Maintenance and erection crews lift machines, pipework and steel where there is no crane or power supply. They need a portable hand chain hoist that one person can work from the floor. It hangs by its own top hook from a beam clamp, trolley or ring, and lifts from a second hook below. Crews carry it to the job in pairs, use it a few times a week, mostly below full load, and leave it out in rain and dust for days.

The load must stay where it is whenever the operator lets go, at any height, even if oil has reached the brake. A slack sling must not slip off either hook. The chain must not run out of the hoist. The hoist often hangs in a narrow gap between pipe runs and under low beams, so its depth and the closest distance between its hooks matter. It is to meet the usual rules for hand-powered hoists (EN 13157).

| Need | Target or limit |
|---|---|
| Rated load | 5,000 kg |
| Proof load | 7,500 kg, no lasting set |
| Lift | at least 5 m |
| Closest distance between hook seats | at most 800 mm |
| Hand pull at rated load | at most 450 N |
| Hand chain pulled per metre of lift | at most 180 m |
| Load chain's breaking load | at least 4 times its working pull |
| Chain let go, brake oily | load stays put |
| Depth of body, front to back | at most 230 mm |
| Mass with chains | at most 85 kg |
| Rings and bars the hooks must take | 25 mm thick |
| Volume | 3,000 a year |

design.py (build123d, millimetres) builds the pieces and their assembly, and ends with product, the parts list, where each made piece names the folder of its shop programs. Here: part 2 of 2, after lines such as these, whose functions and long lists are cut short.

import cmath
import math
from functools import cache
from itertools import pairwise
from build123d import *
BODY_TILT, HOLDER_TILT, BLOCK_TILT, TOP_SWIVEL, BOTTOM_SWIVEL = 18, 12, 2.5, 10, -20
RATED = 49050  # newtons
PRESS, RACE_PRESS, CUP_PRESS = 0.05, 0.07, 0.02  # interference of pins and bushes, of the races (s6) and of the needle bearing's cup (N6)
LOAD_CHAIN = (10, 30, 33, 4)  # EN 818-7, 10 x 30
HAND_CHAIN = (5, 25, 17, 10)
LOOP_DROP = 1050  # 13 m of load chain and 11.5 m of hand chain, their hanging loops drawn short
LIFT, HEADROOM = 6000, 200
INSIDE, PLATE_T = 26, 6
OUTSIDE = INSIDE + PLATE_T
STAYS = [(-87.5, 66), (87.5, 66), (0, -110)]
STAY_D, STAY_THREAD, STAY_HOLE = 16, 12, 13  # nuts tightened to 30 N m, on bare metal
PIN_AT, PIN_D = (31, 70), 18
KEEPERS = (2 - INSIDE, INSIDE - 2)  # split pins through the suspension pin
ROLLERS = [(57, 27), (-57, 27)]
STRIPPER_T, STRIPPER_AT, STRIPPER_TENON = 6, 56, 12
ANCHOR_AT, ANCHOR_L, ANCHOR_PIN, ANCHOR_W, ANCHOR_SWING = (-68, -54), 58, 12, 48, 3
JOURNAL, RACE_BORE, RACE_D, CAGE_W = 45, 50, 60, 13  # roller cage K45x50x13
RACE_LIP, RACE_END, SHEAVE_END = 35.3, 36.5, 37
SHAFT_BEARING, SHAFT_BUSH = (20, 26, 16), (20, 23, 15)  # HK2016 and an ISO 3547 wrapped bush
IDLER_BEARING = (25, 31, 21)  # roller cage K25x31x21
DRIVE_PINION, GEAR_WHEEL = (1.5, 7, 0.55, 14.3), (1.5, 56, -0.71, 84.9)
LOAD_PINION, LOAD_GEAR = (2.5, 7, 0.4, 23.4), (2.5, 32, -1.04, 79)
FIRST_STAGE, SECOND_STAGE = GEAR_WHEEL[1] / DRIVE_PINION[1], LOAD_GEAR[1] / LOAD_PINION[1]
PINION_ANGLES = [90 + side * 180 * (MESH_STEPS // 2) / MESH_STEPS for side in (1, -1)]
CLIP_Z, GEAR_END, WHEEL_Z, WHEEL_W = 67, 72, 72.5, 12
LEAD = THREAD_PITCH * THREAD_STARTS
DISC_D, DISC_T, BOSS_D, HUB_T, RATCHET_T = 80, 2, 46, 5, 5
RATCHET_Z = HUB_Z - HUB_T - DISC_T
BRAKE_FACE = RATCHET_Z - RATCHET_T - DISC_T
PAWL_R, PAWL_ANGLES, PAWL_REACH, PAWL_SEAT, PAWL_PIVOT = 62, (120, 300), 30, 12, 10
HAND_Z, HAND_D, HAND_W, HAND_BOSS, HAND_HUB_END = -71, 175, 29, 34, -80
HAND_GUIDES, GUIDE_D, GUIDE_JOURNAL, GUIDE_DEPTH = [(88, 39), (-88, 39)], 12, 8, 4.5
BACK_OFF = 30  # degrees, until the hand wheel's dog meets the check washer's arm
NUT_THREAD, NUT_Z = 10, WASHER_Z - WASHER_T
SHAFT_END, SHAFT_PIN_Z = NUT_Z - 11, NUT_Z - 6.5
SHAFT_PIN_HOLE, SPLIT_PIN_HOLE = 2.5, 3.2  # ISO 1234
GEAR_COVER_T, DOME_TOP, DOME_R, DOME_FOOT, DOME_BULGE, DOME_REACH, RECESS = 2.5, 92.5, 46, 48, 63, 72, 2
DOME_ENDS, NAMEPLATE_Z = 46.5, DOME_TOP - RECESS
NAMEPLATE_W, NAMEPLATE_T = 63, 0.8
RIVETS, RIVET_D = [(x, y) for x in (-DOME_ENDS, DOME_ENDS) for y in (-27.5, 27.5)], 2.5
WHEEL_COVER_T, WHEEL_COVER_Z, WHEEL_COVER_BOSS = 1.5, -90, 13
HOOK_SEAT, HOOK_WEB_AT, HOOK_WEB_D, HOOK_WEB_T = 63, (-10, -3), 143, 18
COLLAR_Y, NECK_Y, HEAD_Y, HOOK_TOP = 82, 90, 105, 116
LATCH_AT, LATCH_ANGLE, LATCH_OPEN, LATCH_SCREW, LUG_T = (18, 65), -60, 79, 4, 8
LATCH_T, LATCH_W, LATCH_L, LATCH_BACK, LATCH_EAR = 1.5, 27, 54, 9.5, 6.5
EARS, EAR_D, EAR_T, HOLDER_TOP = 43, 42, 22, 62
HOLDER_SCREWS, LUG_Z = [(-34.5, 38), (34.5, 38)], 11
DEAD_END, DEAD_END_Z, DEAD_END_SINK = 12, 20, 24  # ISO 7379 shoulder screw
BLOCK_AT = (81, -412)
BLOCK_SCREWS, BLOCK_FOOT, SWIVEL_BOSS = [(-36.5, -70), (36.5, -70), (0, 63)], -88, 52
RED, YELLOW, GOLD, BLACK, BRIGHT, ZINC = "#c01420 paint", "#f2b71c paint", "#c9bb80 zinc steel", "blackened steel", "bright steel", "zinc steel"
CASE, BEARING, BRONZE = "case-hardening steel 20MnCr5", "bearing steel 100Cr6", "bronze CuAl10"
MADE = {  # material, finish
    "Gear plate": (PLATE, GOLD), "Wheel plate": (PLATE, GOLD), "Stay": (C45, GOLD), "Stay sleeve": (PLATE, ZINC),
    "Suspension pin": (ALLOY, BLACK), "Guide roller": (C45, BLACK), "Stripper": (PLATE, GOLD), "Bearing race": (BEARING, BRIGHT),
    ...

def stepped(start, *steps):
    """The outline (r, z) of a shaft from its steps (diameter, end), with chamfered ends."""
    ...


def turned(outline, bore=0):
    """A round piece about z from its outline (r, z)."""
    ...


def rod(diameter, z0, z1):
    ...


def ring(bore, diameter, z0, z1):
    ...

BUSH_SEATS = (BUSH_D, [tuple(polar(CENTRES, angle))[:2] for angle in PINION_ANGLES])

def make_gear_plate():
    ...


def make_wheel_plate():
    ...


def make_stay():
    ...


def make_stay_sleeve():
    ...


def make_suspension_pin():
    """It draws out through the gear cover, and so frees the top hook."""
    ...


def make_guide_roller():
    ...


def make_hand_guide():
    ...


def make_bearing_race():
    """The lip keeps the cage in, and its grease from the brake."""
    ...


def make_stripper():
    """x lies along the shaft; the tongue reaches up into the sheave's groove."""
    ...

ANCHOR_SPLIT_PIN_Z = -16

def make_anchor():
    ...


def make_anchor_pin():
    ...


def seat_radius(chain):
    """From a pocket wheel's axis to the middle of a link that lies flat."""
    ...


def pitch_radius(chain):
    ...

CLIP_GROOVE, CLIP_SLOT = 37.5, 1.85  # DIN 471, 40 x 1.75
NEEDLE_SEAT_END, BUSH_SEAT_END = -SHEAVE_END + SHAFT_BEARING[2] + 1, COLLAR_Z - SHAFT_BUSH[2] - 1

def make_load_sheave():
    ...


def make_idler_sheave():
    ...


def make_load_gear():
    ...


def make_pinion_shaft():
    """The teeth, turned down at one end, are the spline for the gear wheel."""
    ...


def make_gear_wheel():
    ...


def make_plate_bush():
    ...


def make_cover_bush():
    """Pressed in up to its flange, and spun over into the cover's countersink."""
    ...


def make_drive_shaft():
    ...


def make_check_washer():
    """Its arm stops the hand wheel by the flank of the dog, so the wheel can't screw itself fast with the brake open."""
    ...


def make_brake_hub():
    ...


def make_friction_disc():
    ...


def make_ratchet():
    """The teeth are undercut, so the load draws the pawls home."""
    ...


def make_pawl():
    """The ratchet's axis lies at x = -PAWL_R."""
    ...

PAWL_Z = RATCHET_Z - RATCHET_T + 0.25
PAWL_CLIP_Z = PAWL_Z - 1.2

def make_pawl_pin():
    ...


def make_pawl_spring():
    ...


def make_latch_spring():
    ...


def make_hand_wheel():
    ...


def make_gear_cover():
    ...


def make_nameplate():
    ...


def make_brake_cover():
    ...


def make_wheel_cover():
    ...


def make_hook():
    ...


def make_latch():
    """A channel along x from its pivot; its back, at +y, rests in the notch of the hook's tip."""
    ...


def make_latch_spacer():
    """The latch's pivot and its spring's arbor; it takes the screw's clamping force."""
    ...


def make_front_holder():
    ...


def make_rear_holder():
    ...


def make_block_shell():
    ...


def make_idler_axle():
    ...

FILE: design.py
# ---------------------------------------------------------------- chains

BODY = Rot(0, 0, BODY_TILT)
HOLDER = Pos((BODY * Pos(*PIN_AT)).position) * Rot(0, 0, HOLDER_TILT) * Pos(EARS, 0)
ANCHOR = Pos((BODY * Pos(*ANCHOR_AT)).position) * Rot(0, 0, ANCHOR_SWING)


def spot(place):
    """A place in the chains' plane, as x + iy."""
    return complex(place.position.X, place.position.Y)


def chain_line(bends, angle=0):
    """Points on a taut line round bends (centre, radius), from an angle on the first; a positive radius turns left."""
    points = []
    for (a, ra), (b, rb) in pairwise(bends):
        leaves = cmath.phase(b - a) - math.acos((ra - rb) / abs(b - a))
        wrap = (leaves - angle) % math.copysign(math.tau, ra)
        start, end = a + cmath.rect(ra, leaves), b + cmath.rect(rb, leaves)
        points += [a + cmath.rect(ra, angle + wrap * k / 200) for k in range(200)] + [start + (end - start) * k / 2000 for k in range(2000)]
        angle = leaves
    return points


def link_ends(chain, line):
    """Where the links hinge along a line; the first link stands on edge, the next lies flat."""
    wire, pitch = chain[:2]
    ends = line[:1]
    for a, b in pairwise(line):
        span = pitch - 0.03 + (-wire if len(ends) % 2 else wire)
        near, far = abs(a - ends[-1]), abs(b - ends[-1])
        if far >= span:
            ends.append(a + (b - a) * (span - near) / (far - near))
    return ends


def reeved(chain, line, goal, odd):
    """Link ends along line(drop), with the loop let out until an odd or even number of links ends at the goal."""
    drop, links = LOOP_DROP, None
    for _ in range(10):
        ends = link_ends(chain, line(drop))
        links = links or min((k for k in range(len(ends) - 6, len(ends)) if k % 2 == odd), key=lambda k: abs(ends[k] - goal))
        drop += (ends[links] - goal).imag / 2
    return ends[:links + 1]


@cache
def load_chain_ends():
    """From the dead-end bolt under the idler, past the lower stay, over the sheave and through the slack loop to the anchor."""
    r, (wire, _, width, _) = pitch_radius(LOAD_CHAIN), LOAD_CHAIN
    on_pin = lambda place, d: spot(place) + 1j * ((d - wire) / 2 - 0.05)
    bolt, eye, stay = on_pin(HOLDER * Pos(EARS, 0), DEAD_END), on_pin(ANCHOR * Pos(0, -ANCHOR_L), ANCHOR_PIN), spot(BODY * Pos(*STAYS[2]))
    left, right = eye.real, eye.real + width + 1
    return reeved(LOAD_CHAIN, lambda drop: chain_line([
        (bolt, 0), (complex(*BLOCK_AT), -r), (stay, (STAY_D + width) / 2 + 0.5), (0, r), (complex(right - 60, -85), -60),
        (complex(right + 90, 300 - drop), 90), (complex((left + right) / 2, -drop), -32), (complex(left - 90, 300 - drop), 90), (eye + 45j, 0)]), eye, 1)


def seated(centre):
    """The angle of a sheave under the load chain."""
    ends = load_chain_ends()
    return math.degrees(cmath.phase(min(((a + b) / 2 - centre for a, b in zip(ends[1::2], ends[2::2])), key=abs)))


def meshed(gear, angle, toward, mate):
    """The angle of a gear's mate, which lies in the direction 'toward' from it."""
    return toward + 180 + (gear[1] * (toward - angle) - 180) / mate[1]


def gear_angles():
    """Of load sheave, both pinions and drive shaft in the body, with the teeth in mesh."""
    sheave = seated(0) - BODY_TILT
    pinions = [meshed(LOAD_GEAR, sheave, toward, LOAD_PINION) for toward in PINION_ANGLES]
    return sheave, pinions, meshed(GEAR_WHEEL, pinions[0], PINION_ANGLES[0] + 180, DRIVE_PINION)


def hand_chain_ends():
    r = pitch_radius(HAND_CHAIN)
    first = math.radians((BODY_TILT + gear_angles()[2]) % (360 / HAND_CHAIN[3])) + math.acos(seat_radius(HAND_CHAIN) / r)
    return reeved(HAND_CHAIN, lambda drop: chain_line([(0, r), (1j * (50 - drop), r), (0, r), (1j * (r + 1), 0)], first), cmath.rect(r, first), 0)


def linked(chain, ends):
    wire, pitch, width, _ = chain
    line = SlotOverall(pitch + wire, width - wire, mode=Mode.PRIVATE).wire()
    with BuildPart() as link:
        with BuildSketch(Plane(line @ 0, z_dir=line % 0)):
            Circle(wire / 2)
        sweep(path=line)
    return Part([Pos((a + b).real / 2, (a + b).imag / 2) * Rot(0, 0, math.degrees(cmath.phase(b - a))) * Rot(90 * (k % 2), 0, 0) * link.part.solid()
                 for k, (a, b) in enumerate(pairwise(ends))])


def make_load_chain():
    return linked(LOAD_CHAIN, load_chain_ends())


def make_hand_chain():
    return linked(HAND_CHAIN, hand_chain_ends())


# ---------------------------------------------------------------- standard parts

def hexagon(flats, z0, z1):
    with BuildPart() as prism:
        with BuildSketch(Plane.XY.offset(z0)):
            RegularPolygon(flats / 2, 6, major_radius=False)
        extrude(amount=z1 - z0)
    return prism.part


def make_lock_nut(thread, flats, nut, height):
    """ISO 7040, or ISO 10511 for the thin M4"""
    r, edge = flats / 2, 0.06 * flats
    with BuildPart() as lock_nut:
        add(turned([(r, 0), (1.16 * r, edge), (1.16 * r, nut - edge), (r, nut), (0.94 * r, nut), (0.94 * r, height - edge), (0.8 * r, height)], thread))
        add(hexagon(flats, 0, height), mode=Mode.INTERSECT)
    return lock_nut.part


def make_cap_screw(thread, length, head, key):
    """ISO 4762"""
    with BuildPart() as screw:
        add(turned(stepped(-length, (thread, 0), (head, thread))))
        add(hexagon(key, 0.45 * thread, thread), mode=Mode.SUBTRACT)
    return screw.part


def make_shoulder_screw():
    """ISO 7379, 12 x 40"""
    with BuildPart() as screw:
        add(turned(stepped(-16, (10, -3), (7.91, 0), (DEAD_END, 38), (11.28, 40), (18, 49))))
        add(hexagon(6, 44.1, 49), mode=Mode.SUBTRACT)
    return screw.part


def make_castle_nut():
    """DIN 937, M10"""
    with BuildPart() as nut:
        add(hexagon(17, 0, 8), rotation=(0, 0, 30))
        Hole(NUT_THREAD / 2)
        with Locations((0, 0, 7.5)), PolarLocations(0, 3):
            Box(25, 2.8, 5, mode=Mode.SUBTRACT)
    return nut.part


def make_split_pin(size, grip):
    """ISO 1234, along x through its grip, with the legs bent apart."""
    wire = 0.875 * size
    with BuildPart() as pin:
        add(rod(wire, -grip / 2 - 1, grip / 2 + 1.5), rotation=(0, 90, 0))
        with Locations((-grip / 2 - wire - 0.2, 0)):
            Torus(0.75 * wire, 0.29 * wire)
        with Locations((grip / 2 + 1, 0)):
            Box(wire / 2, 12, wire - 0.4)
    return pin.part


def make_circlip(groove, width, lug, thickness):
    """DIN 471"""
    with BuildPart() as clip:
        with BuildSketch():
            with Locations((0, 0.2 * width)):
                Circle(groove / 2 + 0.8 * width)
            with Locations((0, -groove / 2)):
                Rectangle(3 * lug, 1.7 * lug)
            Circle(groove / 2, mode=Mode.SUBTRACT)
            with Locations((0, -groove / 2)):
                Rectangle(0.8 * lug, 4 * lug, mode=Mode.SUBTRACT)
            with Locations((-0.95 * lug, -groove / 2 - 0.35 * lug), (0.95 * lug, -groove / 2 - 0.35 * lug)):
                Circle(0.2 * lug, mode=Mode.SUBTRACT)
        extrude(amount=thickness)
    return clip.part


def make_needle_cup(bore, outside, width):
    with BuildPart() as cup:
        add(rod(outside, 0, width))
        fillet(cup.edges().filter_by(GeomType.CIRCLE), 0.8)
        add(rod(outside - 2, 1, width - 1), mode=Mode.SUBTRACT)
        Hole(bore / 2 + 0.1 * (outside - 2 - bore))
    return cup.part


def make_rollers(bore, outside, z0, z1):
    """Rollers in their cage."""
    roller, middle = (outside - bore) / 2, (outside + bore) / 2
    with BuildPart() as cage:
        add(ring(middle - 0.4 * roller, middle + 0.5 * roller, z0, z1))
        with Locations((0, 0, (z0 + z1) / 2)), PolarLocations(middle / 2, 26):
            Cylinder(roller / 2 - 0.01, z1 - z0 - 0.4 * roller - 0.4)
    return cage.part


def make_needles(bore, outside, width):
    return make_rollers(bore, outside - 2, 1.1, width - 1.1)


def make_wrapped_bush(bore, outside, length):
    """ISO 3547; it comes oversize for its seat."""
    return ring(bore + 0.04, outside + PRESS, 0, length)


def make_rivet():
    grip = NAMEPLATE_T + GEAR_COVER_T
    return turned([(1, -grip - 1.5), (2.2, -grip - 0.4), (2.2, -grip), (RIVET_D / 2, -grip), (RIVET_D / 2, 0), (2.2, 0), (2.2, 0.4), (1, 1.5)])


if __name__ == "__main__":
    load_chain = make_load_chain()
    hung = Pos(0, 0, -load_chain.bounding_box().min.Y) * Location(Plane.XZ)
    over = Rot(180, 0, 0)
    up = lambda z: Pos(0, 0, z)
    body, holder, anchor, block = hung * BODY, hung * HOLDER, hung * ANCHOR, hung * Pos(*BLOCK_AT) * Rot(0, 0, BLOCK_TILT)
    anchor_eye = anchor * Pos(0, -ANCHOR_L)
    top_hook = holder * Pos(0, HOLDER_TOP + NECK_Y + 1) * Rot(0, 0, 180) * Rot(0, TOP_SWIVEL, 0)
    bottom_hook = block * Pos(0, BLOCK_FOOT - NECK_Y - 1) * Rot(0, BOTTOM_SWIVEL, 0)
    latches = [hook * Pos(*LATCH_AT) * Rot(0, 0, LATCH_ANGLE) for hook in (top_hook, bottom_hook)]
    sheave_angle, pinion_angles, shaft_angle = gear_angles()
    sheave, shaft = body * Rot(0, 0, sheave_angle), body * Rot(0, 0, shaft_angle)
    idler = block * Rot(0, 0, seated(complex(*BLOCK_AT)) - BLOCK_TILT)
    pinions = [body * Pos(*at) * Rot(0, 0, angle) for at, angle in zip(BUSH_SEATS[1], pinion_angles)]
    suspension = body * Pos(*PIN_AT) * Rot(0, 0, -60)
    pawls = [body * Rot(0, 0, angle) * Pos(PAWL_R, 0) for angle in PAWL_ANGLES]
    m8_places = [holder * Pos(*at) for at in HOLDER_SCREWS] + [block * Pos(*at) for at in BLOCK_SCREWS]

    stay, sleeve, race, roller, cage = make_stay(), make_stay_sleeve(), make_bearing_race(), make_guide_roller(), make_rollers(JOURNAL, RACE_BORE, 0, CAGE_W)
    pinion, wheel, plate_bush, cover_bush, guide = make_pinion_shaft(), make_gear_wheel(), make_plate_bush(), make_cover_bush(), make_hand_guide()
    disc, pawl, pawl_pin, pawl_spring, pawl_clip = make_friction_disc(), make_pawl(), make_pawl_pin(), make_pawl_spring(), make_circlip(9.6, 1.8, 3.3, 1)
    hook, latch, latch_spring, spacer, shell, rivet = make_hook(), make_latch(), make_latch_spring(), make_latch_spacer(), make_block_shell(), make_rivet()
    idler_cage, keeper = make_rollers(*IDLER_BEARING[:2], 0, IDLER_BEARING[2]), make_split_pin(SPLIT_PIN_HOLE, PIN_D)
    m12_nut, m8_nut, m4_nut = make_lock_nut(12, 18, 10.8, 14.4), make_lock_nut(8, 13, 6.8, 9.2), make_lock_nut(4, 7, 3.2, 5)
    m8_screw, m4_screw = make_cap_screw(8, 35, 13, 6), make_cap_screw(LATCH_SCREW, 35, 7, 3)

    assembly = Compound(children=[
        body * up(INSIDE) * make_gear_plate(),  # Gear plate-1
        body * up(-OUTSIDE) * make_wheel_plate(),  # Wheel plate-1
        *[body * Pos(*at) * stay for at in STAYS],  # Stay
        *[body * Pos(*at, WHEEL_COVER_Z + WHEEL_COVER_T) * sleeve for at in STAYS],  # Stay sleeve
        *[body * Pos(*at, OUTSIDE + GEAR_COVER_T) * m12_nut for at in STAYS],  # Cover nut
        *[body * Pos(*at, WHEEL_COVER_Z) * over * m12_nut for at in STAYS],  # Cover nut
        suspension * make_suspension_pin(),  # Suspension pin-1
        *[suspension * up(z) * keeper for z in KEEPERS],  # Suspension split pin
        *[body * Pos(*at) * roller for at in ROLLERS],  # Guide roller
        body * Pos(-STRIPPER_T / 2, -STRIPPER_AT) * Rot(0, 90, 0) * make_stripper(),  # Stripper-1
        *[side * race for side in (body, body * over)],  # Bearing race
        *[side * up(RACE_LIP - CAGE_W - 0.2) * cage for side in (sheave, sheave * over)],  # Roller cage
        sheave * make_load_sheave(),  # Load sheave-1
        sheave * make_load_gear(),  # Load gear-1
        sheave * up(CLIP_Z) * make_circlip(CLIP_GROOVE, 4.4, 6, 1.75),  # Gear circlip-1
        sheave * up(-SHEAVE_END + 0.5) * make_needle_cup(*SHAFT_BEARING),  # Shaft bearing cup-1
        sheave * up(-SHEAVE_END + 0.5) * make_needles(*SHAFT_BEARING),  # Shaft bearing needles-1
        sheave * up(BUSH_SEAT_END + 0.5) * make_wrapped_bush(*SHAFT_BUSH),  # Shaft bush-1
        *[place * pinion for place in pinions],  # Pinion shaft
        *[place * up(WHEEL_Z) * wheel for place in pinions],  # Gear wheel
        *[body * Pos(*at) * plate_bush for at in BUSH_SEATS[1]],  # Plate bush
        *[body * Pos(*at) * cover_bush for at in BUSH_SEATS[1]],  # Cover bush
        body * make_gear_cover(),  # Gear cover-1
        body * up(NAMEPLATE_Z) * make_nameplate(),  # Nameplate-1
        *[body * Pos(*at, NAMEPLATE_Z + NAMEPLATE_T) * rivet for at in RIVETS],  # Rivet
        shaft * make_drive_shaft(),  # Drive shaft-1
        shaft * make_brake_hub(),  # Brake hub-1
        *[body * up(z) * disc for z in (RATCHET_Z, BRAKE_FACE)],  # Friction disc
        body * up(RATCHET_Z - RATCHET_T) * make_ratchet(),  # Ratchet-1
        *[place * pawl_pin for place in pawls],  # Pawl pin
        *[place * up(PAWL_Z) * pawl for place in pawls],  # Pawl
        *[place * up(-OUTSIDE - 0.7) * Rot(0, 0, 37.6) * over * pawl_spring for place in pawls],  # Pawl spring
        *[place * up(PAWL_CLIP_Z) * pawl_clip for place in pawls],  # Pawl circlip
        body * make_brake_cover(),  # Brake cover-1
        shaft * make_hand_wheel(),  # Hand wheel-1
        shaft * up(NUT_Z) * make_check_washer(),  # Check washer-1
        shaft * up(NUT_Z) * over * make_castle_nut(),  # Castle nut-1
        shaft * up(SHAFT_PIN_Z) * make_split_pin(SHAFT_PIN_HOLE, 17),  # Shaft split pin-1
        *[body * Pos(*at) * guide for at in HAND_GUIDES],  # Hand chain guide
        body * make_wheel_cover(),  # Wheel cover-1
        anchor * make_anchor(),  # Anchor-1
        anchor_eye * make_anchor_pin(),  # Anchor pin-1
        anchor_eye * up(ANCHOR_SPLIT_PIN_Z) * make_split_pin(SPLIT_PIN_HOLE, 24),  # Anchor split pin-1
        holder * make_front_holder(),  # Front holder-1
        holder * make_rear_holder(),  # Rear holder-1
        holder * Pos(EARS, 0, DEAD_END_Z) * over * make_shoulder_screw(),  # Dead-end bolt-1
        holder * Pos(EARS, 0, DEAD_END_Z) * ring(10.5, 20, 0, 2),  # Dead-end washer-1
        holder * Pos(EARS, 0, DEAD_END_Z + 2) * make_lock_nut(10, 16, 8.4, 11.4),  # Dead-end nut-1
        *[side * shell for side in (block, block * Rot(0, 180, 0))],  # Block shell
        *[place * up(-LUG_Z) * over * m8_screw for place in m8_places],  # Shell screw
        *[place * up(LUG_Z) * m8_nut for place in m8_places],  # Shell nut
        block * make_idler_axle(),  # Idler axle-1
        idler * make_idler_sheave(),  # Idler sheave-1
        *[side * up(0.3) * idler_cage for side in (block, block * over)],  # Idler cage
        *[place * hook for place in (top_hook, bottom_hook)],  # Hook
        *[place * latch for place in latches],  # Latch
        *[place * up(-10.5) * Rot(0, 0, 189) * latch_spring for place in latches],  # Latch spring
        *[place * spacer for place in latches],  # Latch spacer
        *[place * up(-LATCH_W / 2) * over * m4_screw for place in latches],  # Latch screw
        *[place * up(LATCH_W / 2) * m4_nut for place in latches],  # Latch nut
        hung * load_chain,  # Load chain-1
        hung * up(HAND_Z) * make_hand_chain(),  # Hand chain-1
    ])

    def unit(name, finish, grams, material="steel", **more):
        return {"bought": name, "material": material, "finish": finish, "grams": grams, **more}

    def thread(male, d, pitch, z0, z1):
        return {"male": male, "d": d, "pitch": pitch, "from": [0, 0, z0], "to": [0, 0, z1]}

    def point(place):
        return list(place.position)

    def way(place, axis=(0, 0, 1)):
        return list((place * Pos(*axis)).position - place.position)

    def hinge(name, on, place, axis=(0, 0, 1), **more):
        return {"name": name, "type": "hinge", "on": on, "moves": name, "at": point(place), "axis": way(place, axis), **more}

    def copies(name, *numbers):
        return [f"{name}-{n}" for n in numbers]

    def ones(*names):
        return [f"{name}-1" for name in names]

    def put(*names, way=None, **more):
        return {"put": list(names), **({"from": way} if way else {}), **more}

    def front(*names, **more):
        return put(*names, way=[0, -1, 0], travel=200, **more)

    def rear(*names, **more):
        return put(*names, way=[0, 1, 0], travel=200, **more)

    def latch_steps(n):
        along = lambda *move: way(latches[n - 1], move)
        return [put(f"Latch spring-{n}", path=[along(12, -12, 0), along(0, 0, 60)]), put(f"Latch spacer-{n}", way=along(0, 0, 1), travel=40),
                put(f"Latch-{n}", path=[along(-6, 0, 0), along(-6, 28, 0), along(0, 0, 60)]),
                put(f"Latch screw-{n}", way=along(0, 0, -1), travel=40), put(f"Latch nut-{n}", way=along(0, 0, 1), travel=10)]

    product = {
        "name": "Hand chain hoist, 5 t",
        "yearly": 3000,
        "pieces": {
            **{name: {"folder": name.lower().replace(" ", "_"), "material": material, "finish": finish} for name, (material, finish) in MADE.items()},
            "Cover bush": {"folder": "cover_bush", "material": BRONZE, "finish": "bronze", "set": True},
            "Cover nut": {"bought": "ISO10511 M12", "finish": GOLD},
            "Dead-end nut": {"bought": "ISO10511 M10", "finish": GOLD},
            "Dead-end washer": {"bought": "ISO7089 M10", "finish": BLACK},
            "Shell screw": {"bought": "ISO4762 M8x35", "finish": BLACK},
            "Shell nut": {"bought": "ISO10511 M8", "finish": BLACK},
            "Latch screw": {"bought": "ISO4762 M4x35", "finish": ZINC},
            "Latch nut": {"bought": "ISO10511 M4"},
            "Rivet": {"bought": "RIVET 2.5x3.3"},
            "Dead-end bolt": unit("shoulder screw 12 x 40, M10, ISO 7379, 12.9", BLACK, 58, "alloy steel 12.9", threads=[thread(True, 10, 1.5, -3, -16)]),
            "Castle nut": unit("castle nut DIN 937 M10", ZINC, 9, threads=[thread(False, NUT_THREAD, 1.5, 0, 8)]),
            "Shaft split pin": unit("opened split pin ISO1234 2.5 x 25", ZINC, 1, "mild steel", set=True),
            "Suspension split pin": unit("opened split pin ISO1234 3.2 x 25", ZINC, 1.7, "mild steel", set=True),
            "Anchor split pin": unit("opened split pin ISO1234 3.2 x 32", ZINC, 2, "mild steel", set=True),
            "Gear circlip": unit("shaft circlip DIN 471 40 x 1.75", BLACK, 6, "spring steel", flexible=True),
            "Pawl circlip": unit("shaft circlip DIN 471 10 x 1", BLACK, 0.4, "spring steel"),
            "Roller cage": unit("needle roller and cage assembly K45x50x13", BRIGHT, 22, BEARING),
            "Shaft bearing cup": unit("needle roller bearing, drawn cup, 20 x 26 x 16", BRIGHT, 10.5, CASE),
            "Shaft bearing needles": unit("needle roller bearing, drawn cup, 20 x 26 x 16", BRIGHT, 8.5, BEARING),
            "Shaft bush": unit("wrapped composite bush 20 x 23 x 15", "tin-plated steel", 11.4, "mild steel strip with sintered bronze and PTFE lining"),
            "Idler cage": unit("needle roller and cage assembly K25x31x21", BRIGHT, 24, BEARING),
            "Load chain": unit("load chain EN 818-7 grade T, 10 x 30, 13 m, galvanised", ZINC, 7100, "alloy steel"),  # 28.6 kg at full length
            "Hand chain": unit("endless hand chain 5 x 25, 11.5 m, galvanised", ZINC, 1150, "mild steel")},  # 5.8 kg at full length
        "bodies": {
            "frame": ones("Gear plate", "Wheel plate"),
            # The discs float on the hub's boss, and the cages roll at about half their journal's speed
            "shaft": ones("Drive shaft", "Brake hub", "Check washer", "Castle nut", "Shaft split pin", "Shaft bearing needles") + copies("Friction disc", 1, 2),
            "hand wheel": ones("Hand wheel"),
            "ratchet": ones("Ratchet"),
            "sheave": ones("Load sheave", "Load gear", "Gear circlip", "Shaft bearing cup", "Shaft bush") + copies("Roller cage", 1, 2),
            **{f"pinion {n}": [f"Pinion shaft-{n}", f"Gear wheel-{n}"] for n in (1, 2)},
            **{f"pawl {n}": [f"Pawl-{n}"] for n in (1, 2)},
            **{f"roller {n}": [f"Guide roller-{n}"] for n in (1, 2)},
            **{f"guide {n}": [f"Hand chain guide-{n}"] for n in (1, 2)},
            "anchor": ones("Anchor", "Anchor pin", "Anchor split pin"),
            "holder": ones("Front holder", "Rear holder", "Dead-end bolt", "Dead-end washer", "Dead-end nut") + copies("Shell screw", 1, 2) + copies("Shell nut", 1, 2),
            "block": copies("Block shell", 1, 2) + ["Idler axle-1"] + copies("Shell screw", 3, 4, 5) + copies("Shell nut", 3, 4, 5) + copies("Idler cage", 1, 2),
            "idler": ones("Idler sheave"),
            **{f"hook {n}": [f"Hook-{n}", f"Latch spring-{n}"] for n in (1, 2)},
            **{f"latch {n}": [f"Latch-{n}", f"Latch spacer-{n}", f"Latch screw-{n}", f"Latch nut-{n}"] for n in (1, 2)}},
        "joins": [[part, seat, "press"] for part, seat in [
            ("Bearing race-1", "Gear plate-1"), ("Bearing race-2", "Wheel plate-1"), ("Shaft bearing cup-1", "Load sheave-1"),
            ("Shaft bush-1", "Load sheave-1"), *[(f"Stay-{n}", "Wheel plate-1") for n in (1, 2, 3)],
            *[(f"{part}-{n}", f"{seat}-1") for n in (1, 2) for part, seat in [
                ("Plate bush", "Gear plate"), ("Cover bush", "Gear cover"), ("Pawl pin", "Wheel plate")]]]]
                 + [[f"Cover bush-{n}", "Gear cover-1", "stake"] for n in (1, 2)] + [[f"Pawl circlip-{n}", f"Pawl pin-{n}", "snap"] for n in (1, 2)],
        "joints": [
            hinge("shaft", "frame", body, holds_by=["Pawl-1", "Ratchet-1"]),
            {**hinge("hand wheel", "shaft", body, range=[-BACK_OFF, 0], holds_by=["Hand wheel-1", "Friction disc-2"]), "type": "screw", "pitch": LEAD},
            hinge("ratchet", "shaft", body, holds_by=["Friction disc-1", "Ratchet-1"]),
            hinge("sheave", "frame", body),
            *[hinge(f"pinion {n}", "frame", place) for n, place in enumerate(pinions, 1)],
            *[hinge(f"pawl {n}", "frame", place, range=[-35, 0]) for n, place in enumerate(pawls, 1)],
            *[hinge(f"roller {n}", "frame", body * Pos(*at)) for n, at in enumerate(ROLLERS, 1)],
            *[hinge(f"guide {n}", "frame", body * Pos(*at)) for n, at in enumerate(HAND_GUIDES, 1)],
            hinge("anchor", "frame", anchor, slack=True),
            hinge("holder", "frame", suspension, range=[-6.7, 80.2], holds_by="load"),
            # The block hangs on two falls of the load chain
            {"name": "lift", "type": "cord", "on": "frame", "moves": "block", "at": point(hung * Pos(BLOCK_AT[0], -130)), "range": [-HEADROOM, LIFT - HEADROOM]},
            hinge("idler", "block", block),
            hinge("hook 1", "holder", top_hook, (0, 1, 0)),
            hinge("hook 2", "block", bottom_hook, (0, 1, 0), slack=True),
            *[hinge(f"latch {n}", f"hook {n}", place, range=[-LATCH_OPEN, 0]) for n, place in enumerate(latches, 1)]],
        "stops": [
            {"joint": "hand wheel", "at": 0, "between": ["Hand wheel-1", "Friction disc-2"]},
            {"joint": "hand wheel", "at": -BACK_OFF, "between": ["Hand wheel-1", "Check washer-1"]},
            *[{"joint": f"latch {n}", "at": at, "between": [f"Latch-{n}", f"Hook-{n}"]} for n in (1, 2) for at in (-LATCH_OPEN, 0)]],
        "couples": [
            *[{"follows": f"pinion {n}", "drive": "shaft", "ratio": -1 / FIRST_STAGE, "between": [f"Gear wheel-{n}", "Drive shaft-1"]} for n in (1, 2)],
            {"follows": "sheave", "drive": "pinion 1", "ratio": -1 / SECOND_STAGE, "between": ["Load gear-1", "Pinion shaft-1"]},
            # The idler rises with the hook, and so turns half as fast as the sheave
            {"follows": "idler", "drive": "sheave", "between": ["Idler sheave-1", "Load sheave-1"], "belt": "Load chain-1", "crossed": True},
            # The sheave passes the chain on to the slack loop and winds none up
            {"follows": "lift", "drive": "sheave", "ratio": -LOAD_CHAIN[1] * LOAD_CHAIN[3] / 360, "drum": "Load sheave-1"}],
        "followers": [{"joint": f"pawl {n}", "between": [f"Pawl-{n}", "Ratchet-1"], "toward": 1} for n in (1, 2)],
        "slings": [["Load chain-1", "holder", "block"]],  # bolted to the holder, reeved through the block, pinned to the anchor
        "springs": [
            *[{"copy": f"Pawl spring-{n}", "from": ["frame", point(place * Pos(-45.5, -26, -OUTSIDE - 0.7))], "to": [f"pawl {n}", point(place * Pos(-8, 21.5, PAWL_Z + 1))]}
              for n, place in enumerate(pawls, 1)],
            *[{"copy": f"Latch spring-{n}", "from": [f"hook {n}", point(place * Pos(5, -12))], "to": [f"latch {n}", point(place * Pos(23, 7.5, 10.5))]}
              for n, place in enumerate(latches, 1)]],
        "order": [
            {"group": "top hook", "steps": [put("Hook-1"), *latch_steps(1)]},
            {"group": "bottom hook", "steps": [put("Hook-2"), *latch_steps(2)]},
            {"group": "holder", "steps": [
                put("Rear holder-1"), front("@top hook"), front("Front holder-1"), rear(*copies("Shell screw", 1, 2)), front(*copies("Shell nut", 1, 2))]},
            {"group": "block", "steps": [
                put("Block shell-2"), front("Idler axle-1"), front("Idler cage-2"), front("Idler cage-1"), front("Idler sheave-1"),
                front("@bottom hook"), front("Block shell-1"),
                rear(*copies("Shell screw", 3, 4, 5)), front(*copies("Shell nut", 3, 4, 5))]},
            {"group": "sheave", "steps": [put("Load sheave-1"), rear("Shaft bearing cup-1", "Shaft bearing needles-1"), front("Shaft bush-1")]},
            {"group": "gear plate", "steps": [put("Gear plate-1"), rear("Bearing race-1"), front(*copies("Plate bush", 1, 2))]},
            {"group": "gear cover", "steps": [put("Gear cover-1"), rear(*copies("Cover bush", 1, 2)), front("Nameplate-1"), front(*copies("Rivet", 1, 2, 3, 4))]},
            put("Wheel plate-1"), front("Bearing race-2", *copies("Pawl pin", 1, 2)),
            front(*copies("Stay", 1, 2, 3)), front("Roller cage-2", "Anchor-1", *copies("Guide roller", 1, 2)),
            front("@sheave", "Stripper-1"), front("Roller cage-1"), front("@gear plate"),
            front("Load gear-1"), front("Gear circlip-1"), front("Drive shaft-1"),
            front(*copies("Pinion shaft", 1, 2)), front(*copies("Gear wheel", 1, 2)), front("@gear cover"), front(*copies("Cover nut", 1, 2, 3)),
            rear(*copies("Pawl spring", 1, 2)), rear("Brake hub-1", lead=LEAD, at=point(body)),
            rear("Friction disc-1"), rear("Ratchet-1"), rear("Friction disc-2"), rear(*copies("Pawl", 1, 2)), rear(*copies("Pawl circlip", 1, 2)), rear("Brake cover-1"),
            rear("Hand wheel-1", lead=LEAD, at=point(body)), rear("Check washer-1"), rear("Castle nut-1"),
            put("Shaft split pin-1", way=way(shaft, (-1, 0, 0)), travel=30), put("Hand chain-1", in_place="wound"),
            rear(*copies("Stay sleeve", 1, 2, 3), *copies("Hand chain guide", 1, 2)), rear("Wheel cover-1"), rear(*copies("Cover nut", 4, 5, 6)),
            put("@holder", way=[0, 0, 1], travel=100), front("Suspension pin-1"), put(*copies("Suspension split pin", 1, 2), way=way(suspension, (-1, 0, 0)), travel=60),
            front("@block"), put("Load chain-1", in_place="threaded"), rear("Dead-end bolt-1"), front("Dead-end washer-1"), front("Dead-end nut-1"),
            front("Anchor pin-1"), put("Anchor split pin-1", way=way(anchor, (-1, 0, 0)), travel=40)],
        "show": [
            {"move": {"hand wheel": -15}, "seconds": 0.2}, {"move": {"shaft": -11520, "ratchet": 11520}, "seconds": 2.2, "steady": True},
            {"move": {"hand wheel": 0, "latch 2": -LATCH_OPEN}, "seconds": 0.5}, {"move": {"latch 2": 0}, "seconds": 0.3},
            {"move": {"shaft": 0}, "seconds": 3, "steady": True}],
        "carries": [{"on": ["Hook-2"], "newtons": RATED}],
        "spec": {
            # The arm pulls the hand chain, which runs with the hand wheel, 500 mm a turn
            "work": [{"drive": "shaft", "by": "arm", "out": "lift", "travel": LOAD_CHAIN[1] * LOAD_CHAIN[3] / FIRST_STAGE / SECOND_STAGE, "newtons": RATED}],
            "loads": [{"on": "Hook-2", "newtons": RATED, "way": [0, 0, -1], "at": point(bottom_hook * Pos(0, -HOOK_SEAT / 2))},
                      {"on": "Anchor pin-1", "newtons": RATED / 2, "way": [0, 0, -1], "at": point(anchor_eye)},
                      {"joint": "shaft", "newton_metres": 32}],
            "mates": [[f"Hook-{n}", f"hook seat {HOOK_SEAT}"] for n in (1, 2)]},
        "stands": False,
        "mounted": ["Hook-1"],
    }
